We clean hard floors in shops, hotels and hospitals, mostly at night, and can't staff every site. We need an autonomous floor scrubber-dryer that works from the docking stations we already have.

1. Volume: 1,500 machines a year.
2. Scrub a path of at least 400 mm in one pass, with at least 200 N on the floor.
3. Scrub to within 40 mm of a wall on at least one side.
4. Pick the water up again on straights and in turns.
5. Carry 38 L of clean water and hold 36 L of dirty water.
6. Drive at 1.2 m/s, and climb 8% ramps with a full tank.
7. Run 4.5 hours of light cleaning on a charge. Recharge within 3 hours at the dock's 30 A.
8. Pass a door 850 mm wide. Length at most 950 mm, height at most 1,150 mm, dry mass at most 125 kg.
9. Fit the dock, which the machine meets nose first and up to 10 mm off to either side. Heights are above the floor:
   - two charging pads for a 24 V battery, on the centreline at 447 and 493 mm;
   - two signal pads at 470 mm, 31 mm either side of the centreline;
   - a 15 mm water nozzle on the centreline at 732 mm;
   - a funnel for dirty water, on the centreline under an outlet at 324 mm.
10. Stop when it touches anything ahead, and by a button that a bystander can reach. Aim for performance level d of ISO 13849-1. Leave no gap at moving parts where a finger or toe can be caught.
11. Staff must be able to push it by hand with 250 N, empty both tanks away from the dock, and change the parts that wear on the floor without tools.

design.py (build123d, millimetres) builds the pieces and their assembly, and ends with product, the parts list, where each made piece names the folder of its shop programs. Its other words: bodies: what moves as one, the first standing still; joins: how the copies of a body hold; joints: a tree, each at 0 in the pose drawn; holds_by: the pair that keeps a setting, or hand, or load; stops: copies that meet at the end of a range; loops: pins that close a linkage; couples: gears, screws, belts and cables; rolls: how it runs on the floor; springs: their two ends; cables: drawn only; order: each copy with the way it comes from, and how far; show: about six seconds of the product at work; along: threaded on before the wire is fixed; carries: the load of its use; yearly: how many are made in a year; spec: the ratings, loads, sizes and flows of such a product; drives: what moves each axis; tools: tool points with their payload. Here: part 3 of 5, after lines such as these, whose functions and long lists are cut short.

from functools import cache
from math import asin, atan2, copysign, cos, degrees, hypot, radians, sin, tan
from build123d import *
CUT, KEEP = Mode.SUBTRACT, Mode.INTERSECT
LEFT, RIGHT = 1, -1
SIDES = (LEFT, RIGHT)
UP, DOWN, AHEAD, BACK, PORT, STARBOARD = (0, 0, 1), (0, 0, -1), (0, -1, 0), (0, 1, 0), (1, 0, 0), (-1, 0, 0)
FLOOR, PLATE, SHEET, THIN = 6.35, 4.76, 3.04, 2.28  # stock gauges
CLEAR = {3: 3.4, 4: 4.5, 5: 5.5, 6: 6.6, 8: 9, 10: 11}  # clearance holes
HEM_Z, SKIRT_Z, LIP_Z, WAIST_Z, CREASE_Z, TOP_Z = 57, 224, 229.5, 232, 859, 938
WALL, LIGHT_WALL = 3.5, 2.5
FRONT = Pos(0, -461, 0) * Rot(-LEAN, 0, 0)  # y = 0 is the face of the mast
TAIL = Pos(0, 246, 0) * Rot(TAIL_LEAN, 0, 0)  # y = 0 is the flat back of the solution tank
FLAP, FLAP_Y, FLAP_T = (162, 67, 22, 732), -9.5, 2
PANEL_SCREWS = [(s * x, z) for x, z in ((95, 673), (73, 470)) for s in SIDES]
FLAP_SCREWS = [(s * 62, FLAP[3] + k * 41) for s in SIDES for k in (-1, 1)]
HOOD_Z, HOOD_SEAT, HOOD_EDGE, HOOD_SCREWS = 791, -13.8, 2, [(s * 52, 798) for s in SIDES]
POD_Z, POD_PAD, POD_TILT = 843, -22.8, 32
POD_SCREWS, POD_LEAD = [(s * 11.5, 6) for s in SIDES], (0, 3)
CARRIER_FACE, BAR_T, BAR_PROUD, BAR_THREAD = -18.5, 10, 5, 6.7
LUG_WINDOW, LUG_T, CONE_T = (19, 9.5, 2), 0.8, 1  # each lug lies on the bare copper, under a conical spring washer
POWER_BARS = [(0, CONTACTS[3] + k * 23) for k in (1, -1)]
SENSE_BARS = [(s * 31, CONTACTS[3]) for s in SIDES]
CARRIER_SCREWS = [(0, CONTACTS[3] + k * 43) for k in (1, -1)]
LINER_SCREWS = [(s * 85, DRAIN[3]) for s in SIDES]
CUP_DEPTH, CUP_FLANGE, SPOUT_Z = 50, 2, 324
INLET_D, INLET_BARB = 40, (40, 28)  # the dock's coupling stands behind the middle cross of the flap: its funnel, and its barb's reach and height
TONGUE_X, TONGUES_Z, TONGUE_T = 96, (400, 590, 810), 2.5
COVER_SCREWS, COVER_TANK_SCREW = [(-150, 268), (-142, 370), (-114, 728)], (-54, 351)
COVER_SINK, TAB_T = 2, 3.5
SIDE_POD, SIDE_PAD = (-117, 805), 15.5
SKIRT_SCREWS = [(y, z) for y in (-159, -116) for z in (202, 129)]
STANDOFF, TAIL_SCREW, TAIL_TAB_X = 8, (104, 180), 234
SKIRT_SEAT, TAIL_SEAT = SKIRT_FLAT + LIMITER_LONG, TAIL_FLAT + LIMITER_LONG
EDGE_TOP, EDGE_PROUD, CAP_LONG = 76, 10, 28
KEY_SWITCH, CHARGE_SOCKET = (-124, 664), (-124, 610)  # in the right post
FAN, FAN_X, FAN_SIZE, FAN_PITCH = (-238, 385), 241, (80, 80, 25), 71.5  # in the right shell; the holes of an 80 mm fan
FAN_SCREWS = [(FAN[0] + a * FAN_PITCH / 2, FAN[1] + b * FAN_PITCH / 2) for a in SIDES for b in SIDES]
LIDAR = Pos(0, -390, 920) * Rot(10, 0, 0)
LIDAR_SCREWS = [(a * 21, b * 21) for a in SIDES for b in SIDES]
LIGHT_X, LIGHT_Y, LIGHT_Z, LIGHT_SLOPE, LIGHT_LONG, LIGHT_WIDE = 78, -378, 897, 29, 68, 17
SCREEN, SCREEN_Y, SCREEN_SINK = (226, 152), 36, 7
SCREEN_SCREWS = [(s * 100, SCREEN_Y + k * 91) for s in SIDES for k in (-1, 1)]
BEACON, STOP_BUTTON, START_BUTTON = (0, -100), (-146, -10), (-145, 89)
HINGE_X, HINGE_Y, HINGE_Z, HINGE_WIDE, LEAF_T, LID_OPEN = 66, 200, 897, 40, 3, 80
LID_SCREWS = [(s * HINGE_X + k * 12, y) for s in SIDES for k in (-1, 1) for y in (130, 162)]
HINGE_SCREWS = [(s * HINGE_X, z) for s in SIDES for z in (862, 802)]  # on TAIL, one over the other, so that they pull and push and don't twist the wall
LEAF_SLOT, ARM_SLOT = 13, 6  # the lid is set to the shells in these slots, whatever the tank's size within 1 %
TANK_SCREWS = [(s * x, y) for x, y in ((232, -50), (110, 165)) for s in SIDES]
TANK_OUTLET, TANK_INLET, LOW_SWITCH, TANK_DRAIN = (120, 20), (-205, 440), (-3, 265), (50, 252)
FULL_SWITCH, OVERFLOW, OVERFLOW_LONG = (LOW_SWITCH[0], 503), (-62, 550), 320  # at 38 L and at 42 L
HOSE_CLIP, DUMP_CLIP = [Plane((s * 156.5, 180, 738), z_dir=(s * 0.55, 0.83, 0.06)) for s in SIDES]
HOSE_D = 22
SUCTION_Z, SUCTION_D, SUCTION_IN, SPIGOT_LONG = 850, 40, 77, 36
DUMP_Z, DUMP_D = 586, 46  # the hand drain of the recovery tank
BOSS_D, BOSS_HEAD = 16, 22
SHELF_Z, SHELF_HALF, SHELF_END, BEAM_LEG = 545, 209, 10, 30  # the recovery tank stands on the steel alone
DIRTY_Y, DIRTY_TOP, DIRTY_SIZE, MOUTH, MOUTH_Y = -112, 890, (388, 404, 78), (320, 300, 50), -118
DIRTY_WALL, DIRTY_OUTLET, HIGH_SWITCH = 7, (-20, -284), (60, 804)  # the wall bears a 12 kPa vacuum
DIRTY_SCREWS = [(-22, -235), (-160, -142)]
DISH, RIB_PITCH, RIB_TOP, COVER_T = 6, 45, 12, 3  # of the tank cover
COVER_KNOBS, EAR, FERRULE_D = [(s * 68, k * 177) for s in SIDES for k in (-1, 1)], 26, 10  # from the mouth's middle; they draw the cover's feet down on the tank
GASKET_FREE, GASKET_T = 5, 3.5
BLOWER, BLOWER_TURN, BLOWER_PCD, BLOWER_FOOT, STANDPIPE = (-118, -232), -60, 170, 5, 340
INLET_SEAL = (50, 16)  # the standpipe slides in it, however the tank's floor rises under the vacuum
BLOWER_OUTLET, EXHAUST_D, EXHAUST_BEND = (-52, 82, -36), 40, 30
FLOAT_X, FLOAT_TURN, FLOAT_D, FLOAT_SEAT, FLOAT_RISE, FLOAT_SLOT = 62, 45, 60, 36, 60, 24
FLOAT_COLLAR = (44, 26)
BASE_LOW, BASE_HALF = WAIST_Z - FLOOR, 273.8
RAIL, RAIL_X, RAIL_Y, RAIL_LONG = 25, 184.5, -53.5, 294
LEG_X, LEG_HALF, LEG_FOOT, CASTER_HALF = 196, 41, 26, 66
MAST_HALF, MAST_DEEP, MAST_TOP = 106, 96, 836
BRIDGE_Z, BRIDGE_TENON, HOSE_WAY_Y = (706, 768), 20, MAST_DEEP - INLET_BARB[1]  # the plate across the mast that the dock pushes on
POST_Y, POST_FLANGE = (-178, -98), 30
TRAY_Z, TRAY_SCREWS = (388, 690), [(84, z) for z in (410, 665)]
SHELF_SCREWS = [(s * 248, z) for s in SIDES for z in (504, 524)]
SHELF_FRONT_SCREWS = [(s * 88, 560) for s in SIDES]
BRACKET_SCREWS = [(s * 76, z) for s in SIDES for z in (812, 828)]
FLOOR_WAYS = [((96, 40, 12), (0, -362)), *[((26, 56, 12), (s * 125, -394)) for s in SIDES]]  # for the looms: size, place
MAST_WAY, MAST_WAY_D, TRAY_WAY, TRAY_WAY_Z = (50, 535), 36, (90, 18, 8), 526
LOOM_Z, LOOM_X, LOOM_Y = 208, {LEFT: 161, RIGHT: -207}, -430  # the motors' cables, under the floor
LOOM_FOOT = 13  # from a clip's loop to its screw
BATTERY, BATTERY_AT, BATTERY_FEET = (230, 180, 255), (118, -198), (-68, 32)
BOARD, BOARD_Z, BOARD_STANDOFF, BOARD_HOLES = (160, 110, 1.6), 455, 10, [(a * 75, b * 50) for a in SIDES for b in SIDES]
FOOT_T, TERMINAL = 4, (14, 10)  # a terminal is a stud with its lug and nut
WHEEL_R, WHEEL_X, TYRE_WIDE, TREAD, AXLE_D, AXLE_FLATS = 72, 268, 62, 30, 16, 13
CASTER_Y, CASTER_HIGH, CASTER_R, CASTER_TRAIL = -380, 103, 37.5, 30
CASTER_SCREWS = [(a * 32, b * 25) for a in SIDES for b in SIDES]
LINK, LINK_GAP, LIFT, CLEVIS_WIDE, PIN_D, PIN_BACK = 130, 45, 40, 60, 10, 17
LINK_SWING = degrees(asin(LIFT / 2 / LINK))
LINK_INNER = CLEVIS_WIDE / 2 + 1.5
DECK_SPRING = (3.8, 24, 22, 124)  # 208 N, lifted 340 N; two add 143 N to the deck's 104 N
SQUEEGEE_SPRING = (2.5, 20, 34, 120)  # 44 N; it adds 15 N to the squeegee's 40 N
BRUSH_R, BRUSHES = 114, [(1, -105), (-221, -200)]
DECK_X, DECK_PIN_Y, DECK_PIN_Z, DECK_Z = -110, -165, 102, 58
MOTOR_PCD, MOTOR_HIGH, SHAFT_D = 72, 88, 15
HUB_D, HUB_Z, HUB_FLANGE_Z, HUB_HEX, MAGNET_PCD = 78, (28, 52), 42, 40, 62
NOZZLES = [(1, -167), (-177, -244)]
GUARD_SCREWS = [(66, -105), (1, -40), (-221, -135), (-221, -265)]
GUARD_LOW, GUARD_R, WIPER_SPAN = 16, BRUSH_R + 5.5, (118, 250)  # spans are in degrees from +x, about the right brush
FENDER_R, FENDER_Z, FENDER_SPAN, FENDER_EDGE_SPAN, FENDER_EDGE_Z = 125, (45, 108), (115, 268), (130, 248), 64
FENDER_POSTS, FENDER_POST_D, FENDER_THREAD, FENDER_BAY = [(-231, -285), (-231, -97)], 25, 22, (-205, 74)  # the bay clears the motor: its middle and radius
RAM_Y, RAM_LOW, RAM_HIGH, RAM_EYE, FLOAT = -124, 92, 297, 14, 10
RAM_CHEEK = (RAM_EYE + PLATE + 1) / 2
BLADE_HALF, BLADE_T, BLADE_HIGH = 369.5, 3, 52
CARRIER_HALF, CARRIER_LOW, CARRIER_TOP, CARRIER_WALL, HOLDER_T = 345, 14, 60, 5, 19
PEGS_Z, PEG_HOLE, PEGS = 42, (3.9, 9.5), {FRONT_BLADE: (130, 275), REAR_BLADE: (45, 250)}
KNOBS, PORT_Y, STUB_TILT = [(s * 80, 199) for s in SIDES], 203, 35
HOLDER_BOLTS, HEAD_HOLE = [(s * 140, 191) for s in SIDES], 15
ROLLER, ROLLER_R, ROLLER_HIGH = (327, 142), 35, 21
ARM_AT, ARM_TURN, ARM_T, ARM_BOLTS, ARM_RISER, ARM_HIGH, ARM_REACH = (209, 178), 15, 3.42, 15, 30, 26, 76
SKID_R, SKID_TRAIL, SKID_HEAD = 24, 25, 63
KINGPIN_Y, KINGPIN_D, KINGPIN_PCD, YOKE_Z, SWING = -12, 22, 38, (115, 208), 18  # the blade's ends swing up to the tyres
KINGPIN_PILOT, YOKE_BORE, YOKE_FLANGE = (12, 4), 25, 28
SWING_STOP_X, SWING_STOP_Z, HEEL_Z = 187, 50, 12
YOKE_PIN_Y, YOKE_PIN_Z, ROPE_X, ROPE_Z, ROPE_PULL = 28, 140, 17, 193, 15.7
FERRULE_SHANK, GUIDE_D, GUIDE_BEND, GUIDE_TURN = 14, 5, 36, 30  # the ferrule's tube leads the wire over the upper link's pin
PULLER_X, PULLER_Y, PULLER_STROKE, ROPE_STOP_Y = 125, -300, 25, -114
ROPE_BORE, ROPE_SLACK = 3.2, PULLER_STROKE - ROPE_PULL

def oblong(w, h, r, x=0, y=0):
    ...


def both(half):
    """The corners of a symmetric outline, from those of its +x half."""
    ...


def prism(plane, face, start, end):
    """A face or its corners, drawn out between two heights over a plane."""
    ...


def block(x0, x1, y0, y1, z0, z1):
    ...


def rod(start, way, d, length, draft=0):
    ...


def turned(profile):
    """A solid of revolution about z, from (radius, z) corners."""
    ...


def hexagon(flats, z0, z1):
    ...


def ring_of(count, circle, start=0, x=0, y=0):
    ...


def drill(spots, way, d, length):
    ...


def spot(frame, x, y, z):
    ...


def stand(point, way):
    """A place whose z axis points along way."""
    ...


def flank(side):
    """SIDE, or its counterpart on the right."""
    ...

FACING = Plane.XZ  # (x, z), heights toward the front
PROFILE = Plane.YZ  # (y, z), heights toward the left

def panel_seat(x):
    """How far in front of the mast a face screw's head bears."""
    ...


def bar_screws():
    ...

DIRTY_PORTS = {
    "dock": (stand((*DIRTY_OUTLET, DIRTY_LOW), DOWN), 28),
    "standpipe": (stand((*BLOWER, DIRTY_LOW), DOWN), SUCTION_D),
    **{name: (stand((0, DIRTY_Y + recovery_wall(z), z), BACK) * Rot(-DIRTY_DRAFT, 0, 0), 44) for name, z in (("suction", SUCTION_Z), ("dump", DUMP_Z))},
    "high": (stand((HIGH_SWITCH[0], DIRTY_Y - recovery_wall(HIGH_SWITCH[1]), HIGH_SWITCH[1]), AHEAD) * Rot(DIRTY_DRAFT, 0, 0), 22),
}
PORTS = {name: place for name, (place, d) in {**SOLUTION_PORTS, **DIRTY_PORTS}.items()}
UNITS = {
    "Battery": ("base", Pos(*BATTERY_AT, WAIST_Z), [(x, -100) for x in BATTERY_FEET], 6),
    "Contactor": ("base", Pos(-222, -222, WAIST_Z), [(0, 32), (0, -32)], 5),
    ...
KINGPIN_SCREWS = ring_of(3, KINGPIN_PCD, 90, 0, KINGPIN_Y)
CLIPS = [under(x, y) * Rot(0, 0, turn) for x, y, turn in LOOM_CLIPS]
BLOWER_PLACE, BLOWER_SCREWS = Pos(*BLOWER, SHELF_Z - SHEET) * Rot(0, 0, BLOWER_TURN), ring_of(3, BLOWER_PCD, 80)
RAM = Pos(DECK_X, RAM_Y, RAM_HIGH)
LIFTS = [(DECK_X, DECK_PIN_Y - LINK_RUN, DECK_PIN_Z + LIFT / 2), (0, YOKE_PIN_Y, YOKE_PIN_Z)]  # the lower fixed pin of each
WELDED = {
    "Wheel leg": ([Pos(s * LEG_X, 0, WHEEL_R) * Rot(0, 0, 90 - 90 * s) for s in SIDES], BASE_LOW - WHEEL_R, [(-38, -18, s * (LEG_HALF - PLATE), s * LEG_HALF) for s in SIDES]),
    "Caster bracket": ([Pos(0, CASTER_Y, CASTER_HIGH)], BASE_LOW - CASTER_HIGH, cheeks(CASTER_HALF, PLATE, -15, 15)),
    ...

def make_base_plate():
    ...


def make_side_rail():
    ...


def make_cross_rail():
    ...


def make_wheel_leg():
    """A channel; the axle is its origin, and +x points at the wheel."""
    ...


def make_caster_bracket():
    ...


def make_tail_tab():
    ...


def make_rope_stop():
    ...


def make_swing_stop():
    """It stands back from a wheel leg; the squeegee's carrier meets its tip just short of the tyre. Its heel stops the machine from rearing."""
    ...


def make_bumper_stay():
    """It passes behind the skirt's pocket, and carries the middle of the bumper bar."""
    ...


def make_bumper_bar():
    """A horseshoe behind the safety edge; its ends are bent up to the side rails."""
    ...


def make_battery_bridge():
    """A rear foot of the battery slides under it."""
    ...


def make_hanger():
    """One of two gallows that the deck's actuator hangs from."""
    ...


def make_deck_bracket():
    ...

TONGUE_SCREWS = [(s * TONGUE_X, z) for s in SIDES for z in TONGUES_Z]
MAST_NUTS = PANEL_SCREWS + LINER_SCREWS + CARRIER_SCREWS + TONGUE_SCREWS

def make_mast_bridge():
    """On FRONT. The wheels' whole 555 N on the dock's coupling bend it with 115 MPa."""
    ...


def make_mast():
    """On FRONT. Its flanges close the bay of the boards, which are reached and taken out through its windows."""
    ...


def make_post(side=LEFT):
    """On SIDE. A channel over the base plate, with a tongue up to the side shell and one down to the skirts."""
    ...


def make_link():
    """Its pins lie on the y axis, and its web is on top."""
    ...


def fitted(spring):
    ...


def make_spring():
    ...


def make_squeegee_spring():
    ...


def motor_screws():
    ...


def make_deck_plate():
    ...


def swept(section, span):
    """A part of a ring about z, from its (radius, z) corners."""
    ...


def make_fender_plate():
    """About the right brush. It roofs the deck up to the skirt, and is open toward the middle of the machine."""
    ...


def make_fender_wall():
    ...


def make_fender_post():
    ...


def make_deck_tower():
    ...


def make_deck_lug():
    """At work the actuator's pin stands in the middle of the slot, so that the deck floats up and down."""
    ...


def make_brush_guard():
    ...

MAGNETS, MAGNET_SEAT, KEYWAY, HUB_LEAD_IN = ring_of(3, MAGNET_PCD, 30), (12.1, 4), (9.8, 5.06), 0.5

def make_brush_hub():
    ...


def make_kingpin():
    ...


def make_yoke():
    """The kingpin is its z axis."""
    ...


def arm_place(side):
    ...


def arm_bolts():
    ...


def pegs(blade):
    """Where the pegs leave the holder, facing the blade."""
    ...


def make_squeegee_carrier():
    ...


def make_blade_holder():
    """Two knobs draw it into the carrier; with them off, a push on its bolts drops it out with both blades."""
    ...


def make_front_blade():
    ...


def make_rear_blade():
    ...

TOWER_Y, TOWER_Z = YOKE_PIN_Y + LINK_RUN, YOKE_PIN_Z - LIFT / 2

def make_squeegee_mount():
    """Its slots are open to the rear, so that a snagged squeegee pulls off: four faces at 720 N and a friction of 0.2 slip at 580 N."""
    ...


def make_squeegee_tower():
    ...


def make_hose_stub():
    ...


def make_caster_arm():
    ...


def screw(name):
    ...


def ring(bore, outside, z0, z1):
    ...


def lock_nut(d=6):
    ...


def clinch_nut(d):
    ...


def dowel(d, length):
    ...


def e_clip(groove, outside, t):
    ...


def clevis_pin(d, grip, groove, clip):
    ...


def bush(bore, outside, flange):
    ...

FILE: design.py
def boot():
    """It is pushed over a terminal, and grips the cable."""
    r, high = TERMINAL[0] / 2, TERMINAL[1]
    return turned([(r - 0.5, 0), (r + 2, 0), (r + 2, high + 2), (5.5, high + 6), (5.5, high + 9), (3.9, high + 9), (3.9, high + 4), (r - 0.5, high)])


def insert(d):
    return turned([(d / 2, 0), (5, 0), (5, -15), (0, -15), (0, -13.5), (d / 2, -13.5)])


def boss():
    """A blind plug round an insert, drawn as welded. Its shank comes 0.4 oversize, and is spun in by two pockets until its tapered head has melted into the countersink."""
    r, head = BOSS_D / 2, BOSS_HEAD / 2
    return turned([(5, 0), (head, 0), (r, r - head), (r, -15), (6, -17), (0, -17), (0, -15), (5, -15)]).cut(*[rod((s * 7.5, 0, 0), DOWN, 3, 1) for s in SIDES])


def weld_stud():
    return turned([(0, 0), (2.75, 0), (2.75, 0.8), (2, 0.8), (2, 12), (0, 12)])


def barb(hole, bore, outside, length):
    """A hose fitting that enters its wall from +z."""
    return turned([(bore / 2, -7), (hole / 2, -7), (hole / 2, 0), (hole / 2 + 4, 0), (hole / 2 + 4, 3), (outside / 2, 3), (outside / 2, length - 4), (outside / 2 - 1, length), (bore / 2, length)])


def grommet(bore, hole, wall=DIRTY_WALL):
    """Rubber, a little too large for its hole and too small for what it holds; a bead springs out behind the wall."""
    r, out = 0.485 * bore, 0.51 * hole
    return turned([(r, -wall - 3), (out - 0.6, -wall - 3), (out + 0.5, -wall - 0.8), (out, -wall - 0.3), (out, 0), (0.6 * hole, 0), (0.6 * hole, 2.5), (r, 2.5)])


def edge_trim(size, t):
    """It lines a cut opening that cables pass."""
    w, h, r = size
    layer = lambda grow, z0, z1: prism(Plane.XY, oblong(w + 2 * grow, h + 2 * grow, r + grow), z0, z1)
    return layer(0.15, -t, 0).fuse(layer(2.5, 0, 1.2)) - layer(-1.4, -t, 1.2)


def loom_clip():
    drop = BASE_LOW - LOOM_Z
    clip = prism(Plane.XY, oblong(LOOM_FOOT + 10, 12, 3, LOOM_FOOT / 2 + 1), 0, FOOT_T).fuse(block(-2, 2, -4, 4, 0, drop), rod((0, -4, drop), BACK, 10.4, 8))
    return clip.cut(rod((0, -4, drop), BACK, 7.2, 8), rod((LOOM_FOOT, 0, 0), UP, CLEAR[5], FOOT_T))


def hose_clamp(d, bite=0.3):
    return ring(d - 2 * bite, d + 1.2, 0, 9) + block(d / 2, d / 2 + 7, -8, 8, 0, 9)


def hollow_screw(head, tip):
    """A Bowden cable's sheath ends in it."""
    return (rod((0, 0, head), DOWN, 6, head - tip) + hexagon(10, head, head + 6)) - rod((0, 0, tip), UP, ROPE_BORE, 30)


def rope_ferrule():
    """Its lined tube bends down, so that the wire leaves it on a tangent wherever the squeegee hangs."""
    start, turn = Vector(0, 0, PIN_BACK), radians(GUIDE_TURN)
    mouth = start + Vector(0, 1 - cos(turn), sin(turn)) * GUIDE_BEND
    tube = pipe(Wire([Edge.make_line((0, 0, 0), start), Edge.make_tangent_arc(start, UP, mouth)]), GUIDE_D, (GUIDE_D - ROPE_BORE) / 2)
    return hollow_screw(0, -FERRULE_SHANK) + tube


def float_switch():
    return turned([(0, 12), (6, 12), (6, 5.5), (12, 5.5), (12, 2.5), (8, 2.5), (8, -14), (4, -14), (4, -22), (7.5, -22), (7.5, -55), (0, -55)])


def footed(name, *bodies):
    """A unit's bodies on its feet."""
    on, place, holes, d = UNITS[name]
    with BuildPart() as unit:
        add(bodies)
        for x, y in holes:
            add(prism(Plane.XY, oblong(2.4 * d + 14 * (abs(x) > abs(y)), 2.4 * d + 14 * (abs(y) >= abs(x)), 2, x - 7 * (abs(x) > abs(y)) * (1 if x > 0 else -1), y - 7 * (abs(y) >= abs(x)) * (1 if y > 0 else -1)), 0, FOOT_T))
        drill([(x, y, 0) for x, y in holes], UP, CLEAR[d], FOOT_T)
    return unit.part


def sockets(spots, way, d=11):
    return [rod(Vector(p) - Vector(way), way, d, 7) for p in spots]


def case(w, h, high, r=4):
    return prism(Plane.XY, oblong(w, h, r), 0, high)


def finned(w, h, high, count):
    return case(w, h, high).cut(*[block(x - 2, x + 2, -h, h, high - 8, high) for x in [(k - (count - 1) / 2) * 8 for k in range(count)]])


def studs(spots, z, d=TERMINAL[0], high=TERMINAL[1]):
    return [rod((x, y, z), UP, d, high) for x, y in spots]


# The terminals that take boots, and the height that they stand on
POLES = {"Battery": ([(-80, -45), (-80, 25)], BATTERY[2]), "Contactor": ([(0, 12), (0, -12)], 58), "Main fuse": ([(22, 0), (-22, 0)], 24)}


def driver(name):
    """Supply, bus and torque-off come in at the top; the motors leave at the bottom."""
    up = 1 if name == "Wheel drive" else -1
    return footed(name, finned(70, 128, 30, 7), *sockets([(x, up * 64, 15) for x in (-26, -12, 20)], (0, up, 0)), *sockets([(29.5, up * 64, 22)], (0, up, 0), 7), *sockets([(x, -up * 64, 15) for x in (-14, 14)], (0, -up, 0)))


def safety_relay():
    return footed("Safety relay", case(56, 84, 28), *[socket for k in (1, -1) for socket in sockets([(x, k * 42, 16) for x in (-21, -10, 10, 21)], (0, k, 0), 9)])


def fan():
    """It blows along +z; its blades are drawn with its frame."""
    w, h, t = FAN_SIZE
    with BuildPart() as part:
        add(case(w, h, t))
        drill([(0, 0, 0)], UP, w - 4, t)
        add([rod((0, 0, 2), UP, 34, t - 2), *[Rot(0, 0, 90 * k + 45) * block(0, w / 2, -1.5, 1.5, t - 3, t) for k in range(4)]])
        add([Rot(0, 0, 360 / 7 * k) * Pos(0, 0, 11) * Rot(40, 0, 0) * block(12, 36, -10, 10, -0.6, 0.6) for k in range(7)])
        drill([(y - FAN[0], z - FAN[1], 0) for y, z in FAN_SCREWS], UP, CLEAR[4], t)
    return part.part


COMPUTER_SOCKETS = {"screen": -66, "right pod": -42, "left pod": -28, "lidar": 33, "front pod": 47, "depth camera": 61}


def computer():
    return footed("Computer", finned(150, 100, 44, 17), *sockets([(x, 50, 12) for x in COMPUTER_SOCKETS.values()], BACK), *sockets([(x, -50, 20) for x in (-20, 40)], AHEAD))


def converter():
    return footed("Converter", finned(60, 74, 26, 6), *[rod((-18, k * 36, 11), (0, k, 0), 11, 7) for k in (1, -1)])


def battery():
    """With its two screws out it slides forward, turns 20 degrees and leaves by the left side."""
    w, h, top = BATTERY
    rear_feet = [block(x - 8, x + 8, h / 2 - 1, h / 2 + 14, 0, FOOT_T) for x in BATTERY_FEET]
    return footed("Battery", case(w, h, top, 8), *rear_feet, *studs(*POLES["Battery"]), *studs([(-30, -20)], top, 12), block(60, 100, -80, -50, top, top + 14), block(10, 50, 10, 50, top, top + 12))


def contactor():
    return footed("Contactor", rod((0, 0, 0), UP, 46, 58), *studs(*POLES["Contactor"]))


def main_fuse():
    return footed("Main fuse", case(66, 28, 24), *studs(*POLES["Main fuse"]), *sockets([(-16, 14, 16)], BACK))


def fuse_block():
    """Its cables enter by glands, beside the lid."""
    return footed("Fuse block", case(78, 96, 30), *studs([(-24, 36), (0, 36), (24, 36), *[(14 * k, -36) for k in range(-2, 3)]], 30, 12), prism(Plane.XY, oblong(72, 52, 4), 30, 42))


def pump():
    return footed("Pump", case(42, 74, 8), rod((0, -36, 25), BACK, 40, 73), block(-21, 21, -37, -10, 0, 47), *[rod((s * 10, -36, z), AHEAD, 8, 14) for s, z in ((LEFT, 18), (RIGHT, 34))])


def solenoid_valve():
    return footed("Solenoid valve", case(34, 36, 26), rod((0, 0, 26), UP, 28, 30), rod((-17, 0, 18), STARBOARD, 8, 10), *[rod((s * 10, 18, 18), BACK, 8, 12) for s in SIDES])


def water_filter():
    return footed("Filter", rod((0, 0, 0), UP, 52, 42), rod((0, 0, 42), UP, 46, 58, 3), *[rod((0, 0, 34), (0, k, 0), 8, 40) for k in (1, -1)])


def squeegee_actuator():
    z = BASE_LOW - ROPE_Z
    body = footed("Squeegee actuator", block(-18, 53, -18, 16, 0, z + 18), rod((0, 16, z), BACK, 20, 100), rod((35, 16, z), BACK, 36, 70), block(-28, 10, 87, 103, 0, FOOT_T), block(-8, 8, 87, 103, 0, z))
    return body - rod((0, 10, z), BACK, 14.2, 110)


def squeegee_rod():
    z = BASE_LOW - ROPE_Z
    return rod((0, 40, z), BACK, 14, 118) - rod((0, 149, 0), UP, 6.2, 60)


def deck_actuator():
    """It hangs from its rear eye."""
    half = RAM_EYE / 2
    return block(-52, 18, -20, 20, -47, -12).fuse(prism(PROFILE, [(-9, -13), (9, -13), (9, 9, 8.9), (-9, 9, 8.9)], -half, half), rod((0, 0, -47), DOWN, 20, 100), rod((-34, 0, -47), DOWN, 36, 70)).cut(rod((0, 0, -20), DOWN, 14.2, 130), rod((-10, 0, 0), PORT, 6.1, 20))


def deck_rod():
    eye = RAM_LOW - RAM_HIGH
    return rod((0, 0, -70), DOWN, RAM_EYE, -eye - 62) - rod((-10, 0, eye), PORT, 6.1, 20)


def brush_motor():
    z = DECK_Z + SHEET
    with BuildPart() as motor:
        add(turned([(10.1, z - 2.5), (20, z - 2.5), (20, z), (46, z), (46, z + 38), (43, z + 38), (43, z + 42), (45, z + 42), (45, z + MOTOR_HIGH, 4), (0, z + MOTOR_HIGH), (0, z + 30), (10.1, z + 30)]))
        drill([(x, y, z) for x, y in ring_of(4, MOTOR_PCD, 45)], UP, 6, 13)
    return motor.part


def brush_shaft():
    low, high = HUB_Z
    r = SHAFT_D / 2 - 0.01
    return turned([(3, low + 1), (r - 0.6, low + 1), (r, low + 1.6), (r, high), (10, high), (10, DECK_Z + 32.9), (0, DECK_Z + 32.9), (0, low + 19), (3, low + 19)]) - block(4.5, 9, -2.5, 2.5, low + 3, high - 3)


def brush_ring():
    return ring(MAGNET_PCD - 12, MAGNET_PCD + 14, HUB_FLANGE_Z - 2, HUB_FLANGE_Z)


def brush():
    z = HUB_FLANGE_Z
    with BuildPart() as part:
        add(turned([(14, z), (54, z), (56, z - 7), (68, z - 7), (70, z), (104, z, 3), (104, 24), (BRUSH_R, 0), (76, 0), (72, 24), (14, 24)]))
        add([hexagon(HUB_HEX + 0.6, 24, z), brush_ring()], mode=CUT)
        drill([(x, y, 20) for x, y in ring_of(6, 124)], UP, 8, 16)
    return part.part


def fender_edge():
    """It is stuck round the fender's wall, at the height of the skirt's safety edge."""
    r, z = FENDER_R + PLATE, FENDER_EDGE_Z
    return swept([(r, z - 15), (r + EDGE_PROUD, z - 15, 7), (r + EDGE_PROUD, z + 15, 7), (r, z + 15)], FENDER_EDGE_SPAN)


def wiper():
    """It grips the guard's rim round the outside of the right brush, and its lip sweeps the water in to 90 inside the squeegee's tip."""
    r, inner, z = GUARD_R, GUARD_R - LIGHT_WALL, GUARD_LOW
    grip = [(r + 1, z + 11), (r - 0.6, z + 11), (r, z), (inner, z), (inner - 0.2, z + 11), (inner - 1.8, z + 11)]
    return swept([(r - 1, 0), (r + 1.5, 0), (r + 1.5, z), *grip, (inner - 1.5, z - 2), (r - 1, z - 3)], WIPER_SPAN)


def hub_stator():
    """The z axis points outward, from the tyre's outer wall."""
    seat = LEG_X + PLATE - WHEEL_X
    axle = rod((0, 0, seat), DOWN, AXLE_D, 28) & block(-AXLE_FLATS / 2, AXLE_FLATS / 2, -10, 10, -120, 0)
    return (turned([(0, seat), (13, seat), (13, -55), (49, -55), (49, -8), (8.5, -8), (8.5, 2), (0, 2)]) + axle) - rod((0, 0, seat - 28), UP, 8, 30)


def hub_rotor():
    return turned([(13.05, -TYRE_WIDE), (58, -TYRE_WIDE), (58, -1), (51, -1), (50, 3, 1.5), (20, 3.5), (19.5, 7.5, 1.5), (0, 7.5), (0, 2.1), (8.55, 2.1), (8.55, -7.9), (30, -7.9), (30, -5), (49.6, -5), (49.6, -57), (13.05, -57)])


def tyre():
    with BuildPart() as part:
        add(turned([(58, -TYRE_WIDE), (WHEEL_R, -TYRE_WIDE, 2), (WHEEL_R, 0, 2), (58, 0)]))
        for slant, deep in ((34, 1), (-34, 1.3)):
            groove = Rot(0, 0, 180) * ring(2 * (WHEEL_R - deep), 2 * WHEEL_R + 2, 2.5 - TYRE_WIDE, -2.5) & Pos(0, 0, -TYRE_WIDE / 2) * Rot(slant, 0, 0) * block(30, 80, -0.4, 0.4, -60, 60)
            add([Rot(0, 0, 360 / TREAD * k + 4) * groove for k in range(TREAD)], mode=CUT)
    return part.part


def caster_plate():
    z = CASTER_HIGH
    return (prism(Plane.XY, oblong(84, 68, 6), z - FOOT_T, z) + turned([(0, z - 2), (27, z - 2), (27, z - 12), (6, z - 12), (6, z - 17.2), (12, z - 17.2), (12, z - 20), (0, z - 20)])).cut(*[rod((x, y, z), DOWN, CLEAR[6], 4) for x, y in CASTER_SCREWS])


def fork(top, crown, r, trail, wide, t, pull_out=False):
    """The swivelling part of a caster; its wheel trails toward +y. A pull-out axle is drawn with it, and has a head to grip."""
    with BuildPart() as part:
        add(ring(12.1, 2 * crown, top - 5, top))
        for side in SIDES:
            add(prism(PROFILE, [(-0.6 * crown, top - 3), (trail + 9, top - 3), (trail + 9, r - 8, 6), (trail - 10, r - 8, 6)], side * (wide / 2 + 1), side * (wide / 2 + 1 + t)))
        add(rod((-wide / 2 - t - 3, trail, r), PORT, 8, wide + 2 * t + 6))
        if pull_out:
            add(rod((wide / 2 + t + 1, trail, r), PORT, 14, 9))
    return part.part


def caster_wheel(r, wide):
    return turned([(4.05, -wide / 2 - 0.8), (9, -wide / 2 - 0.8), (9, 2 - wide / 2), (r - 7, 2 - wide / 2), (r - 7, -wide / 2), (r, -wide / 2, 4), (r, wide / 2, 4), (r - 7, wide / 2), (r - 7, wide / 2 - 2), (9, wide / 2 - 2), (9, wide / 2 + 0.8), (4.05, wide / 2 + 0.8)])


def skid_stem():
    z = SKID_HEAD
    return turned([(0, z + 40), (4, z + 40), (4, z), (15.5, z, 1), (15.5, z - 4), (14, z - 4), (14, z - 5), (15.5, z - 5), (15.5, z - 8.9), (6, z - 8.9), (6, z - 14.1), (8, z - 14.1), (8, z - 16), (0, z - 16)])


def star_knob(across, d):
    with BuildPart() as knob:
        with BuildSketch(Plane.XY.offset(12)):
            Circle(0.4 * across)
            with PolarLocations(0.36 * across, 5):
                Circle(0.16 * across)
        extrude(amount=10)
        chamfer(knob.edges().group_by(Axis.Z)[-1], 1.2)
        add(rod((0, 0, 0), UP, 0.56 * across, 12))
        drill([(0, 0, 0)], UP, d, 18)
        drill([(0, 0, 22)], DOWN, 0.42 * across, 0.8)
    return knob.part


def cover_knob():
    """Its knurled ferrule is pressed into the cover and keeps the screw, which springs up when it is undone; all is drawn as one."""
    r, foot = FERRULE_D / 2 + 0.04, 0.5 - COVER_T - GASKET_T
    knob = [(0, 16), (10, 16), (11, 15), (11, 7), (8, 6), (8, 0)]
    return turned([*knob, (r, 0), (r, foot + 0.5), (r - 0.5, foot), (3, foot), (3, -14.3), (2.3, -15), (0, -15)])


def blower():
    """It hangs under z = 0, with its inlet up. Its own cooling air enters at the foot, and leaves by the slots over the foam collar."""
    r, deep = INLET_SEAL[0] / 2, INLET_SEAL[1]
    with BuildPart() as part:
        add(turned([(r, 0), (73, 0), (73, -58, 6), (43, -58), (43, -150, 5), (0, -150), (0, -36), (23, -36), (23, -deep), (r, -deep)]))
        add([ring(56, 72, -150, -146), *[Rot(0, 0, 45 * k) * block(36, 44, -9, 9, -80, -63) for k in range(8)]], mode=CUT)
        for x, y in BLOWER_SCREWS:
            add(Rot(0, 0, degrees(atan2(y, x))) * prism(Plane.XY, oblong(28, 16, 7, BLOWER_PCD / 2 - 6), -BLOWER_FOOT, 0))
        add(rod(BLOWER_OUTLET, AHEAD, 36, BLOWER_OUTLET[1]))
        drill([BLOWER_OUTLET], AHEAD, 32, 40)
        drill([(x, y, 0) for x, y in BLOWER_SCREWS], DOWN, CLEAR[5], BLOWER_FOOT)
    return part.part


def inlet_seal():
    """Rubber, a little too large for the blower's inlet and too small for the standpipe, which its mouth leads in."""
    r, deep = 0.51 * INLET_SEAL[0], INLET_SEAL[1]
    return turned([(SUCTION_D / 2 + 2, 0), (r, 0), (r, 1 - deep), (r - 1, -deep), (0.485 * SUCTION_D, -deep), (0.485 * SUCTION_D, -4)])


FLOAT_DROP = FLOAT_D / 2 + FLOAT_RISE + (FLOAT_D ** 2 - FLOAT_SEAT ** 2) ** 0.5 / 2  # from the seat to the cage's floor


def float_cage():
    """Its slit collar is pushed on the standpipe, under a hose clamp; the ball rises to a seat beside it, and the air passes the long slots far above the ball."""
    with BuildPart() as cage:
        add(prism(Plane.XY, oblong(FLOAT_X + 50, 50, 24, FLOAT_X / 2), -12, 25))
        add([rod((0, 0, 0), DOWN, *FLOAT_COLLAR), rod((FLOAT_X, 0, 3), DOWN, FLOAT_D + 7, FLOAT_DROP + 6)])
        add([prism(Plane.XY, oblong(FLOAT_X + 44, 44, 21, FLOAT_X / 2), 3, 22), rod((0, 0, 0), DOWN, SUCTION_D - 0.08, FLOAT_COLLAR[1]), rod((FLOAT_X, 0, 0), DOWN, FLOAT_D + 0.6, FLOAT_DROP)], mode=CUT)
        drill([(0, 0, 0)], UP, SUCTION_D - 4, 3)
        drill([(FLOAT_X, 0, 0)], UP, FLOAT_SEAT, 3)
        add(block(-FLOAT_COLLAR[0] / 2 - 1, FLOAT_COLLAR[0] / 2 + 1, -1, 1, -FLOAT_COLLAR[1], -13), mode=CUT)
        add([Pos(FLOAT_X, 0) * Rot(0, 0, 60 * k) * block(20, 36, -FLOAT_SLOT / 2, FLOAT_SLOT / 2, -FLOAT_DROP, -20) for k in range(6)], mode=CUT)
    return cage.part


def float_screen():
    """A sock over the whole cage, which keeps foam, spray and lint from the blower. Its mesh is drawn as windows."""
    r, low = FLOAT_D / 2 + 3.46, -FLOAT_DROP - 3
    with BuildPart() as sock:
        add(turned([(0, low), (r, low), (r, -13), (r + 1, -13), (r + 1, low - 1), (0, low - 1)]))
        add([Rot(0, 0, 60 * k) * block(20, 40, -FLOAT_SLOT / 2, FLOAT_SLOT / 2, low + 6, -22) for k in range(6)], mode=CUT)
    return sock.part


def refill_elbow():
    """The dock's nozzle enters along -z, by a funnel that leads it in from 11 to either side, through a lip seal and a check valve, which are not drawn."""
    (reach, z), r = INLET_BARB, INLET_D / 2
    with BuildPart() as elbow:
        add(footed("Refill elbow", turned([(0, 0), (15, 0), (15, 56), (r, 62), (r, 72), (0, 72)]), rod((0, 0, z), STARBOARD, 19, reach)))
        add([turned([(0, 18), (8, 18), (8, 54), (r - 1, 72), (0, 72)]), rod((0, 0, z), STARBOARD, 14.5, reach)], mode=CUT)
    return elbow.part


def terminal():
    return ring(4.3, 8, 0, LUG_T).fuse(block(3, 10, -2.5, 2.5, 0, LUG_T), rod((9, 0, 0), UP, 7, 9))


def debris_bag():
    """It hangs on the inner end of the suction pipe."""
    return prism(Plane.XY, oblong(130, 70, 20, 0, -35), -130, 30).cut(prism(Plane.XY, oblong(126, 64, 18, 0, -36), -128, 31), rod((0, 1, 0), AHEAD, SUCTION_D - 2.5, 8), *[block(8 * k - 1, 8 * k + 1, -72, -60, -118, -20) for k in range(-5, 6)])


def pipe(path, d, wall):
    with BuildPart() as part:
        with BuildSketch(Plane(path @ 0, z_dir=path % 0)):
            Circle(d / 2)
            Circle(d / 2 - wall, mode=CUT)
        sweep(path=path)
    return part.part


def suction_pipe():
    """It takes the 38 mm hose, and reaches on toward the middle of the tank, where a ramp or a start moves the water least."""
    return barb(DIRTY_PORTS["suction"][1], 34, 38, SPIGOT_LONG) + ring(34, SUCTION_D, -SUCTION_IN, -7)


def exhaust_hose():
    """On the blower. It is moulded to its bend, and leads the damp air down through the floor, past the electrics."""
    start = Vector(BLOWER_OUTLET)
    knee = start + Vector(0, EXHAUST_BEND, -EXHAUST_BEND)
    return pipe(Wire([Edge.make_line(start - Vector(0, 15, 0), start), Edge.make_tangent_arc(start, BACK, knee), Edge.make_line(knee, (knee.X, knee.Y, BASE_LOW - 2 - BLOWER_PLACE.position.Z))]), EXHAUST_D, 2.9)


HOSE_TOP, DUMP_TOP = [clip.origin + clip.z_dir * (d / 2 + 5) for clip, d in ((HOSE_CLIP, HOSE_D), (DUMP_CLIP, DUMP_D))]
HOSE_WAY = Vector(0, -0.09, 1).normalized()

DRAIN_ELBOW = spot(TAIL, TANK_DRAIN[0], 17, TANK_DRAIN[1])


def drain_elbow():
    return barb(22, 12, 18, 26).fuse(rod((0, 0, 17), PORT, 17, 34), rod((0, 0, 22), UP, 17, 5)) - rod((0, 0, 17), PORT, 12, 34)


def drain_hose():
    start = DRAIN_ELBOW + Vector(16, 0, 0)
    straight = HOSE_TOP - HOSE_WAY * 385
    bend = Edge.make_spline([start + Vector(45, 0, 0), (148, 244, 263), (165, 241, 305), straight], [PORT, HOSE_WAY])
    return pipe(Wire([Edge.make_line(start, bend @ 0), bend, Edge.make_line(straight, HOSE_TOP + HOSE_WAY * 40)]), HOSE_D, 3)


def overflow_hose():
    """It lets a hand fill that runs over out on the floor, between the rear skirts."""
    return pipe(Wire([Edge.make_line((16, 0, 17), (16 + OVERFLOW_LONG, 0, 17))]), HOSE_D, 3)


def dump_hose():
    """Its end hangs over the dirty water's level; unclipped, it reaches a floor drain. It bends at 80 or more, twice its bore; its corrugations are not drawn."""
    start, knee, straight = spot(PORTS["dump"], 0, 0, 8), spot(PORTS["dump"], 0, 0, 100), DUMP_TOP - HOSE_WAY * 16
    bend = Edge.make_bezier(knee, knee + Plane(PORTS["dump"]).z_dir * 100, (-150, 325, 570), straight - HOSE_WAY * 100, straight)
    return pipe(Wire([Edge.make_line(start, knee), bend, Edge.make_line(straight, DUMP_TOP + HOSE_WAY * 90)]), DUMP_D, 3.3)


def hose_cap(d, end):
    return turned([(d / 2 - 0.5, end - 24), (d / 2 + 1.5, end - 24), (d / 2 + 1.5, end + 7, 1), (0, end + 7), (0, end), (d / 2 - 0.5, end)])


def hose_clip(seat, top, d):
    with BuildPart() as clip:
        add(rod(top - HOSE_WAY * 15, HOSE_WAY, d + 8, 30))
        add(Location(seat) * rod((0, 0, 0.1), UP, 18, 8))
        add([rod(top - HOSE_WAY * 20, HOSE_WAY, d - 0.5, 40), Location(seat) * rod((0, 0, 0.1), DOWN, 60, 8)], mode=CUT)
        add(Location(seat) * (rod((0, 0, 3), UP, 9, 40) + rod((0, 0, 0), UP, CLEAR[4], 4)), mode=CUT)
        add(Plane(top, x_dir=HOSE_WAY.cross(seat.z_dir), z_dir=HOSE_WAY) * block(-0.39 * d, 0.39 * d, -d, 0, -20, 20), mode=CUT)
    return clip.part


def dock_valve():
    """Its spout points along +z, through the liner's back."""
    with BuildPart() as valve:
        add([rod((0, 0, 14), DOWN, 26.4, 14), rod((0, 0, 0), DOWN, 40, 52), block(20, 68, -26, 22, -50, -4), rod((0, 0, -52), DOWN, 30, 36), rod((0, 0, -72), BACK, 25, 40)])
        add([rod((0, 0, 14), DOWN, 18, 94), rod((0, 0, -72), BACK, 18, 40)], mode=CUT)
    return valve.part


def lidar_base():
    with BuildPart() as base:
        add(turned([(0, 0), (44, 0), (46, 7), (46, 21), (0, 21)]))
        drill([(x, y, 0) for x, y in LIDAR_SCREWS], UP, 4, 9)
    return base.part


def screen():
    w, h = SCREEN
    with BuildPart() as part:
        add(prism(Plane.XY, oblong(w + 12, h + 12, 6, 0, SCREEN_Y), TOP_Z - SCREEN_SINK - 13, TOP_Z - SCREEN_SINK))
        add([prism(Plane.XY, oblong(12, 26, 4, x, y + (7 if y < SCREEN_Y else -7)), 923, 925) for x, y in SCREEN_SCREWS])
        drill([(x, y, 920) for x, y in SCREEN_SCREWS], UP, CLEAR[3], 5)
    return part.part


def panel_unit(head, d, deep):
    """A round head over a threaded neck."""
    return turned([(0, head[-1][1]), *head[::-1], (d / 2, 0), (d / 2, -14), (d / 2 - 1.5, -14), (d / 2 - 1.5, -deep), (0, -deep)])


def key_switch():
    return panel_unit([(15, 0), (15, 10), (13, 12), (8, 12), (8, 13)], 22, 32) - block(-1.2, 1.2, -4.5, 4.5, 4, 14)


def hinge_leaf():
    half, knee = HINGE_WIDE / 2, spot(TAIL, 0, 0, 888)
    with BuildPart() as leaf:
        add(TAIL * block(-half, half, 0, LEAF_T, HINGE_SCREWS[1][1] - 15, 888))
        for side in SIDES:
            add(rod((side * 10, HINGE_Y, HINGE_Z), (side, 0, 0), 12, 10))
            add(prism(PROFILE, [(knee.Y + 0.5, knee.Z - 6), (HINGE_Y + 3, HINGE_Z - 4), (HINGE_Y - 4, HINGE_Z), (knee.Y + 0.5, knee.Z)], side * 10, side * half))
        add(rod((-10, HINGE_Y, HINGE_Z), PORT, 6, 20))
        add([TAIL * prism(FACING, oblong(CLEAR[5], CLEAR[5] + LEAF_SLOT, CLEAR[5] / 2, 0, z), 0, -LEAF_T) for x, z in HINGE_SCREWS if x > 0], mode=CUT)
    return leaf.part


def hinge_arm():
    with BuildPart() as arm:
        add(prism(Plane.XY, both([(HINGE_WIDE / 2, 120, 3), (HINGE_WIDE / 2, 172), (9.8, 182), (9.8, HINGE_Y)]), HINGE_Z, HINGE_Z + LEAF_T))
        add(rod((-9.8, HINGE_Y, HINGE_Z), PORT, 12, 19.6))
        drill([(-10, HINGE_Y, HINGE_Z)], PORT, 6, 20)
        add([prism(Plane.XY, oblong(CLEAR[4], CLEAR[4] + ARM_SLOT, CLEAR[4] / 2, x - HINGE_X, y), HINGE_Z, HINGE_Z + LEAF_T) for x, y in LID_SCREWS if x > 0], mode=CUT)
    return arm.part


# ---------------------------------------------------------------- where the copies stand

WHEELS = [stand((s * WHEEL_X, 0, WHEEL_R), (s, 0, 0)) for s in SIDES]
CASTER = Pos(0, CASTER_Y, 0)
SKIDS = [Pos(*tuple(spot(arm_place(s), 0, ARM_REACH, 0))[:2]) for s in SIDES]
ROLLERS = [Pos(s * ROLLER[0], ROLLER[1], CARRIER_TOP) for s in SIDES]
DISCS = [Pos(x, y) for x, y in BRUSHES]
LINKS = [Pos(x, y, z + k * LINK_GAP) * Rot(-LINK_SWING, 0, 0) * Rot(0, 180 * (1 - k), 0) for x, y, z in LIFTS for k in (0, 1)]
PIVOTS = [spot(link, 0, y, 0) for link in LINKS for y in (0, LINK)]
PIN_GRIP, RAM_GRIP = 2 * (LINK_INNER + SHEET) + 0.9, 2 * RAM_CHEEK + PLATE + 0.5
RAM_PINS = [Vector(DECK_X, RAM_Y, z) for z in (RAM_HIGH, RAM_LOW)]
SPRING_ENDS = [(PIVOTS[k] + Vector(x, 0, 0), PIVOTS[k + 3] + Vector(x, 0, 0)) for k, x in ((0, 14), (0, -14), (4, -8))]
SPRING_ENDS = [((a + b) / 2 - half, (a + b) / 2 + half) for (a, b), spring in zip(SPRING_ENDS, (DECK_SPRING, DECK_SPRING, SQUEEGEE_SPRING)) for half in [(b - a).normalized() * fitted(spring) / 2]]
SPRINGS = [Location(Plane(a, x_dir=Vector(PORT).cross(b - a), z_dir=b - a)) for a, b in SPRING_ENDS]
PODS = [FRONT * stand((0, POD_PAD, POD_Z), AHEAD), *[flank(s) * Location(Plane((s * SIDE_PAD, *SIDE_POD), x_dir=(0, s, 0), z_dir=(s, 0, 0))) for s in SIDES]]
LIGHTS = [Pos(s * LIGHT_X, LIGHT_Y, LIGHT_Z) for s in SIDES]
BAR_FLOOR = CARRIER_FACE - BAR_PROUD + BAR_T
BOARD_PLACE = FRONT * stand((0, MAST_DEEP + THIN - BOARD_STANDOFF, BOARD_Z), AHEAD)
PIPE_FOOT = SHELF_Z - 28
FLOAT_PLACE = Pos(*BLOWER, PIPE_FOOT + STANDPIPE) * Rot(0, 0, FLOAT_TURN)
BALL = spot(FLOAT_PLACE, FLOAT_X, 0, FLOAT_D / 2 - FLOAT_DROP)
COVER_PLACE = Pos(0, MOUTH_Y, DIRTY_TOP + GASKET_T)
RELEASES = [Pos(x, y, CARRIER_TOP) for x, y in KNOBS]
BOOTS = [UNITS[name][1] * Pos(x, y, z) for name, (spots, z) in POLES.items() for x, y in spots]
TERMINALS = [FRONT * stand((x, BAR_FLOOR, z), BACK) for x, z in POWER_BARS + SENSE_BARS]
SWITCH_PORTS, ELBOW_PORTS = [PORTS[name] for name in ("low", "full", "high")], [PORTS["drain"], PORTS["overflow"]]
FAN_PLACE = stand((-FAN_X, *FAN), PORT)
ON_POST = [flank(RIGHT) * stand((0, *p), STARBOARD) for p in (KEY_SWITCH, CHARGE_SOCKET)]
VALVE_PLACE = FRONT * stand((0, CUP_DEPTH + LIGHT_WALL, SPOUT_Z), AHEAD)
ON_LID = [Pos(*p, TOP_Z) for p in (BEACON, STOP_BUTTON, START_BUTTON)]


def from_front(spots, y, way=AHEAD):
    return [FRONT * stand((x, y, z), way) for x, z in spots]


def from_sides(spots, x):
    return [flank(s) * stand((s * x, y, z), (s, 0, 0)) for s in SIDES for y, z in spots]


def from_below(spots, z):
    return [stand((x, y, z), DOWN) for x, y in spots]


def feet(*names):
    return [UNITS[name][1] * Pos(x, y, FOOT_T) for name in names for x, y in UNITS[name][2]]


WASHER_T = 1.6  # for M6 and M8
SKIRT_SEATS = [*from_sides(SKIRT_SCREWS, SKIRT_SEAT), *[stand((s * TAIL_SEAT, *TAIL_SCREW), (s, 0, 0)) for s in SIDES]]
FLOOR_UNITS = ("Contactor", "Main fuse", "Fuse block", "Squeegee actuator", "Pump", "Filter", "Solenoid valve")

# Screws: standard, and the place of each. Those under the floor that have no lock nut come with a locking patch, DIN 267-28.
SCREWS = {
    "Kingpin screw": ("ISO4762 M5x12", from_below(KINGPIN_SCREWS, BASE_LOW - 6)),
    "Yoke screw": ("ISO4762 M8x16", from_below([(0, KINGPIN_Y)], YOKE_Z[0] - 4)),
    "Caster screw": ("ISO4762 M6x18", from_below([(x, CASTER_Y + y) for x, y in CASTER_SCREWS], CASTER_HIGH - FOOT_T)),
    "Motor screw": ("ISO7380 M6x12", from_below(motor_screws(), DECK_Z)),
    "Guard screw": ("ISO7380 M5x14", from_below(GUARD_SCREWS, DECK_Z - LIGHT_WALL - 1)),
    "Hub screw": ("ISO4762 M6x16", from_below(BRUSHES, HUB_Z[0] - 2)),
    "Fender screw": ("ISO4762 M10x25", [Pos(x, y, WAIST_Z) for x, y in FENDER_POSTS]),
    "Arm bolt": ("ISO4762 M6x20", from_below(arm_bolts(), BLADE_HIGH)),
    "Knob bolt": ("ISO4762 M8x35", from_below(KNOBS, BLADE_HIGH)),
    "Holder bolt": ("ISO7380 M8x45", from_below(HOLDER_BOLTS, BLADE_HIGH - HOLDER_T - WASHER_T)),
    "Unit screw": ("ISO4762 M5x10", feet(*FLOOR_UNITS)),
    "Loom screw": ("ISO4762 M5x10", [clip * Pos(LOOM_FOOT, 0, FOOT_T) for clip in CLIPS]),
    "Battery screw": ("ISO4762 M6x10", feet("Battery")),
    "Drive screw": ("ISO7380 M4x10", feet("Wheel drive", "Brush drive", "Safety relay")),
    "Computer screw": ("ISO7380 M4x10", feet("Computer", "Converter")),
    "Coupling screw": ("ISO7380 M4x10", feet("Refill elbow")),
    "Board screw": ("ISO7380 M3x6", [BOARD_PLACE * Pos(x, y, BOARD[2]) for x, y in BOARD_HOLES]),
    "Tray screw": ("ISO7380 M4x8", [FRONT * stand((s * MAST_HALF, y, z), (s, 0, 0)) for s in SIDES for y, z in TRAY_SCREWS]),
    "Shelf screw": ("ISO7380 M6x12", [stand((x, POST_Y[1] + SHEET, z), BACK) for x, z in SHELF_SCREWS]),
    "Lip screw": ("ISO7380 M5x8", from_front(SHELF_FRONT_SCREWS, MAST_DEEP + THIN + SHEET, BACK)),
    "Tank screw": ("ISO4762 M6x16", from_below(TANK_SCREWS, BASE_LOW)),
    "Recovery screw": ("ISO4762 M6x16", from_below(DIRTY_SCREWS, SHELF_Z - SHEET)),
    "Clip screw": ("ISO7380 M4x10", [Location(clip.offset(3)) for clip in (HOSE_CLIP, DUMP_CLIP)]),
    "Fan screw": ("TAPPING 4.2x38", [stand((FAN_SIZE[2] - FAN_X, y, z), PORT) for y, z in FAN_SCREWS]),
    "Liner screw": ("ISO7380 M4x8", from_front(LINER_SCREWS, -LIGHT_WALL)),
    "Carrier screw": ("ISO7380 M4x8", from_front(CARRIER_SCREWS, -LIGHT_WALL)),
    "Bar screw": ("ISO7380 M4x8", from_front(bar_screws(), BAR_FLOOR + LIGHT_WALL, BACK)),
    "Lug screw": ("ISO7380 M4x6", [p * Pos(0, 0, LUG_T + CONE_T) for p in TERMINALS]),
    "Lidar screw": ("ISO7380 M4x14", [LIDAR * p for p in from_below(LIDAR_SCREWS, -SHEET - PLATE)]),
    "Bracket screw": ("ISO7380 M4x8", from_front(BRACKET_SCREWS, 0)),
    "Tongue screw": ("ISO7380 M4x8", from_front(TONGUE_SCREWS, -TONGUE_T)),
    "Pod screw": ("TAPPING 2.9x9.5", [pod * stand((x, y, -t), DOWN) for pod, t in zip(PODS, (2.8, 3.2, 3.2)) for x, y in POD_SCREWS]),
    "Hood screw": ("TAPPING 2.9x13", from_front(HOOD_SCREWS, HOOD_SEAT, BACK)),
    "Flap screw": ("TAPPING 2.9x9.5", from_front(FLAP_SCREWS, FLAP_Y + FLAP_T - 0.3 + CUP_FLANGE, BACK)),
    "Upper panel screw": ("ISO7380 M4x16", from_front(PANEL_SCREWS[:2], -panel_seat(PANEL_SCREWS[0][0]))),
    "Lower panel screw": ("ISO7380 M4x20", from_front(PANEL_SCREWS[2:], -panel_seat(PANEL_SCREWS[2][0]))),
    "Cover screw": ("ISO7380 M4x12", from_sides([*COVER_SCREWS, COVER_TANK_SCREW], TAB_T + 2)),
    "Skirt screw": ("ISO7380 M6x16", [seat * Pos(0, 0, WASHER_T) for seat in SKIRT_SEATS[:-2]]),
    "Tail screw": ("ISO7380 M6x16", [seat * Pos(0, 0, WASHER_T) for seat in SKIRT_SEATS[-2:]]),
    "Screen screw": ("TAPPING 2.9x9.5", from_below(SCREEN_SCREWS, 923)),
    "Lid screw": ("TAPPING 4.2x13", from_below(LID_SCREWS, HINGE_Z)),
    "Hinge screw": ("ISO7380 M5x14", [TAIL * stand((x, LEAF_T + 1, z), BACK) for x, z in HINGE_SCREWS]),
}


def behind(name, grip):
    """The places of the nuts of a set of screws."""
    return [place * Pos(0, 0, -grip) * Rot(180, 0, 0) for place in SCREWS[name][1]]


# Self-clinching nuts: thread, and the place of each
NUTS = {
    "Mast nut": (4, [*from_front(MAST_NUTS, THIN, BACK), *behind("Drive screw", FOOT_T + THIN)]),
    "Tray nut": (4, [*behind("Computer screw", FOOT_T + THIN), *behind("Tray screw", 2 * THIN + 0.2)]),
    "Lip nut": (5, behind("Lip screw", SHEET + THIN)),
    "Post nut": (4, [place * Rot(180, 0, 0) for place in from_sides(COVER_SCREWS, -SHEET)]),
    "Shelf nut": (6, behind("Shelf screw", 2 * SHEET)),
}
BLOWER_STUDS = [BLOWER_PLACE * place for place in from_below(BLOWER_SCREWS, SHEET)]
MAST_GROMMETS = [FRONT * stand((s * MAST_HALF, *way), (s, 0, 0)) for s, way in ((LEFT, MAST_WAY), (RIGHT, MAST_WAY), (RIGHT, (HOSE_WAY_Y, FLAP[3])))]
ADJUSTER = stand((PULLER_X, ROPE_STOP_Y + FLOOR / 2, ROPE_Z), BACK)
FERRULE = stand((ROPE_X, YOKE_PIN_Y - PIN_BACK, ROPE_Z), BACK)


def nuts(name):
    return copies(clinch_nut(NUTS[name][0]), NUTS[name][1])


def copies(shape, places):
    return [place * shape for place in places]


def screws(name):
    return copies(screw(SCREWS[name][0]), SCREWS[name][1])


if __name__ == "__main__":
    assembly = Compound(children=[
        Location() * make_base_plate(),  # Base plate-1
        *copies(make_side_rail(), [stand((s * RAIL_X, RAIL_Y - (RAIL + RAIL_LONG) / 2, BASE_LOW - RAIL / 2), BACK) for s in SIDES]),  # Side rail
        stand((0, RAIL_Y, BASE_LOW - RAIL / 2), PORT) * make_cross_rail(),  # Cross rail-1
        *copies(make_wheel_leg(), WELDED["Wheel leg"][0]),  # Wheel leg
        *copies(make_caster_bracket(), WELDED["Caster bracket"][0]),  # Caster bracket
        *copies(make_deck_bracket(), WELDED["Deck bracket"][0]),  # Deck bracket
        *copies(make_bumper_stay(), WELDED["Bumper stay"][0]),  # Bumper stay
        Location() * make_bumper_bar(),  # Bumper bar-1
        *copies(make_tail_tab(), WELDED["Tail tab"][0]),  # Tail tab
        *copies(make_rope_stop(), WELDED["Rope stop"][0]),  # Rope stop
        *copies(make_hanger(), WELDED["Hanger"][0]),  # Hanger
        FRONT * make_mast(),  # Mast-1
        FRONT * make_mast_bridge(),  # Mast bridge-1
        flank(LEFT) * make_post(LEFT),  # Left post-1
        flank(RIGHT) * make_post(RIGHT),  # Right post-1
        *copies(ring(6, 8.75, 0, STANDOFF), from_sides(SKIRT_SCREWS, -SHEET)),  # Skirt standoff
        *copies(make_swing_stop(), [Pos(s * SWING_STOP_X, 0, SWING_STOP_Z) for s in SIDES]),  # Swing stop
        *copies(make_battery_bridge(), WELDED["Battery bridge"][0]),  # Battery bridge
        *nuts("Mast nut"),  # Mast nut
        *nuts("Post nut"),  # Post nut
        *nuts("Shelf nut"),  # Shelf nut
        Pos(*FLOOR_WAYS[0][1], WAIST_Z) * edge_trim(FLOOR_WAYS[0][0], FLOOR),  # Floor trim-1
        *copies(edge_trim(FLOOR_WAYS[1][0], FLOOR), [Pos(*at, WAIST_Z) for size, at in FLOOR_WAYS[1:]]),  # Side trim
        *copies(grommet(32, MAST_WAY_D, THIN), MAST_GROMMETS),  # Mast grommet
        *copies(loom_clip(), CLIPS),  # Loom clip
        *screws("Loom screw"),  # Loom screw
        # running gear
        *copies(hub_stator(), WHEELS),  # Hub stator
        *copies(hub_rotor(), WHEELS),  # Hub rotor
        *copies(tyre(), WHEELS),  # Tyre
        *copies(ring(17, 30, 0, 3), [stand((s * LEG_X, 0, WHEEL_R), (-s, 0, 0)) for s in SIDES]),  # Axle washer
        *copies(lock_nut(AXLE_D), [stand((s * (LEG_X - 3), 0, WHEEL_R), (-s, 0, 0)) for s in SIDES]),  # Axle nut
        CASTER * caster_plate(),  # Caster plate-1
        CASTER * fork(CASTER_HIGH - 12.1, 27, CASTER_R, CASTER_TRAIL, 28, 3, True),  # Caster fork-1
        CASTER * stand((0, CASTER_TRAIL, CASTER_R), PORT) * caster_wheel(CASTER_R, 28),  # Caster wheel-1
        *screws("Caster screw"),  # Caster screw
        *copies(lock_nut(), behind("Caster screw", FOOT_T + PLATE)),  # Caster nut
        # lifts
        *copies(make_link(), LINKS),  # Link
        *copies(bush(PIN_D, PIN_D + 2, 18), [link * stand((s * LINK_INNER, y, 0), (-s, 0, 0)) for link in LINKS for s in SIDES for y in (0, LINK)]),  # Link bush
        *copies(clevis_pin(PIN_D, PIN_GRIP, 8, 1), [stand(p + Vector(PIN_GRIP / 2, 0, 0), PORT) for p in PIVOTS]),  # Link pin
        *copies(e_clip(8, 16, 1), [stand(p - Vector(PIN_GRIP / 2, 0, 0), STARBOARD) for p in PIVOTS]),  # Link clip
        *copies(make_spring(), SPRINGS[:2]),  # Spring
        SPRINGS[2] * make_squeegee_spring(),  # Squeegee spring-1
        RAM * deck_actuator(),  # Deck actuator-1
        RAM * deck_rod(),  # Deck rod-1
        *copies(clevis_pin(6, RAM_GRIP, 5, 0.7), [stand(p + Vector(RAM_GRIP / 2, 0, 0), PORT) for p in RAM_PINS]),  # Actuator pin
        *copies(e_clip(5, 11, 0.7), [stand(p - Vector(RAM_GRIP / 2, 0, 0), STARBOARD) for p in RAM_PINS]),  # Actuator clip
        # brush deck
        Location() * make_deck_plate(),  # Deck plate-1
        Pos(DECK_X, DECK_PIN_Y, DECK_PIN_Z) * make_deck_tower(),  # Deck tower-1
        *copies(make_deck_lug(), [Pos(DECK_X + s * RAM_CHEEK, RAM_Y, RAM_LOW) for s in SIDES]),  # Deck lug
        Location() * make_brush_guard(),  # Brush guard-1
        DISCS[1] * wiper(),  # Wiper-1
        *copies(brush_motor(), DISCS),  # Brush motor
        *copies(brush_shaft(), DISCS),  # Brush shaft
        *copies(block(4.5, 9.5, -2.5, 2.5, HUB_Z[0] + 3, HUB_Z[1] - 3), DISCS),  # Key
        *copies(make_brush_hub(), DISCS),  # Brush hub
        *copies(rod((0, 0, 0), UP, 12, 4), [d * Pos(x, y, HUB_FLANGE_Z) for d in DISCS for x, y in MAGNETS]),  # Magnet
        *copies(ring(6.4, 22, 0, 2), from_below(BRUSHES, HUB_Z[0])),  # Hub washer
        *copies(brush(), DISCS),  # Brush
        *copies(brush_ring(), DISCS),  # Brush ring
        *copies(barb(8.8, 4, 8, 20), [Pos(x, y, DECK_Z + SHEET) for x, y in NOZZLES]),  # Nozzle
        *screws("Motor screw"),  # Motor screw
        *screws("Guard screw"),  # Guard screw
        *copies(ring(5.3, 10, 0, 1), from_below(GUARD_SCREWS, DECK_Z - LIGHT_WALL)),  # Guard washer
        *copies(lock_nut(5), behind("Guard screw", 1 + LIGHT_WALL + SHEET)),  # Guard nut
        *screws("Hub screw"),  # Hub screw
        DISCS[1] * make_fender_plate(),  # Fender plate-1
        DISCS[1] * make_fender_wall(),  # Fender wall-1
        *copies(make_fender_post(), [Pos(x, y, FENDER_Z[1]) for x, y in FENDER_POSTS]),  # Fender post
        DISCS[1] * fender_edge(),  # Deck edge-1
        *screws("Fender screw"),  # Fender screw
        # squeegee
        Pos(0, KINGPIN_Y, 0) * make_kingpin(),  # Kingpin-1
        Pos(0, KINGPIN_Y, 0) * make_yoke(),  # Yoke-1
        *copies(bush(KINGPIN_D, YOKE_BORE, YOKE_FLANGE), [stand((0, KINGPIN_Y, z), way) for z, way in zip(YOKE_Z, (DOWN, UP))]),  # Yoke bush
        stand((0, KINGPIN_Y, YOKE_Z[0] - 1), DOWN) * ring(9, YOKE_FLANGE, 0, 3),  # Yoke washer-1
        Location() * make_squeegee_mount(),  # Squeegee mount-1

        Pos(0, TOWER_Y, TOWER_Z) * make_squeegee_tower(),  # Squeegee tower-1
        Pos(0, PORT_Y + 2, CARRIER_TOP + SHEET) * Rot(-STUB_TILT, 0, 0) * make_hose_stub(),  # Hose stub-1
        Location() * make_squeegee_carrier(),  # Squeegee carrier-1
        Location() * make_blade_holder(),  # Blade holder-1
        *copies(dowel(4, 12), [p * Pos(0, 0, -PEG_HOLE[1]) for blade in PEGS for p in pegs(blade)]),  # Peg
        Location() * make_front_blade(),  # Front blade-1
        Location() * make_rear_blade(),  # Rear blade-1
        *copies(make_caster_arm(), [arm_place(s) for s in SIDES]),  # Caster arm
        *copies(lock_nut(), [Pos(x, y, CARRIER_TOP + ARM_T) for x, y in arm_bolts()]),  # Arm nut
        *copies(skid_stem(), SKIDS),  # Skid stem
        *copies(fork(SKID_HEAD - 9, 14, SKID_R, SKID_TRAIL, 16, 2), SKIDS),  # Skid fork
        *copies(caster_wheel(SKID_R, 16), [p * stand((0, SKID_TRAIL, SKID_R), PORT) for p in SKIDS]),  # Skid wheel
        *copies(star_knob(30, 8), [*[p * Pos(0, 0, CARRIER_TOP + ARM_HIGH + ARM_T) for p in SKIDS], *[Pos(x, y, CARRIER_TOP) for x, y in HOLDER_BOLTS]]),  # Lock knob
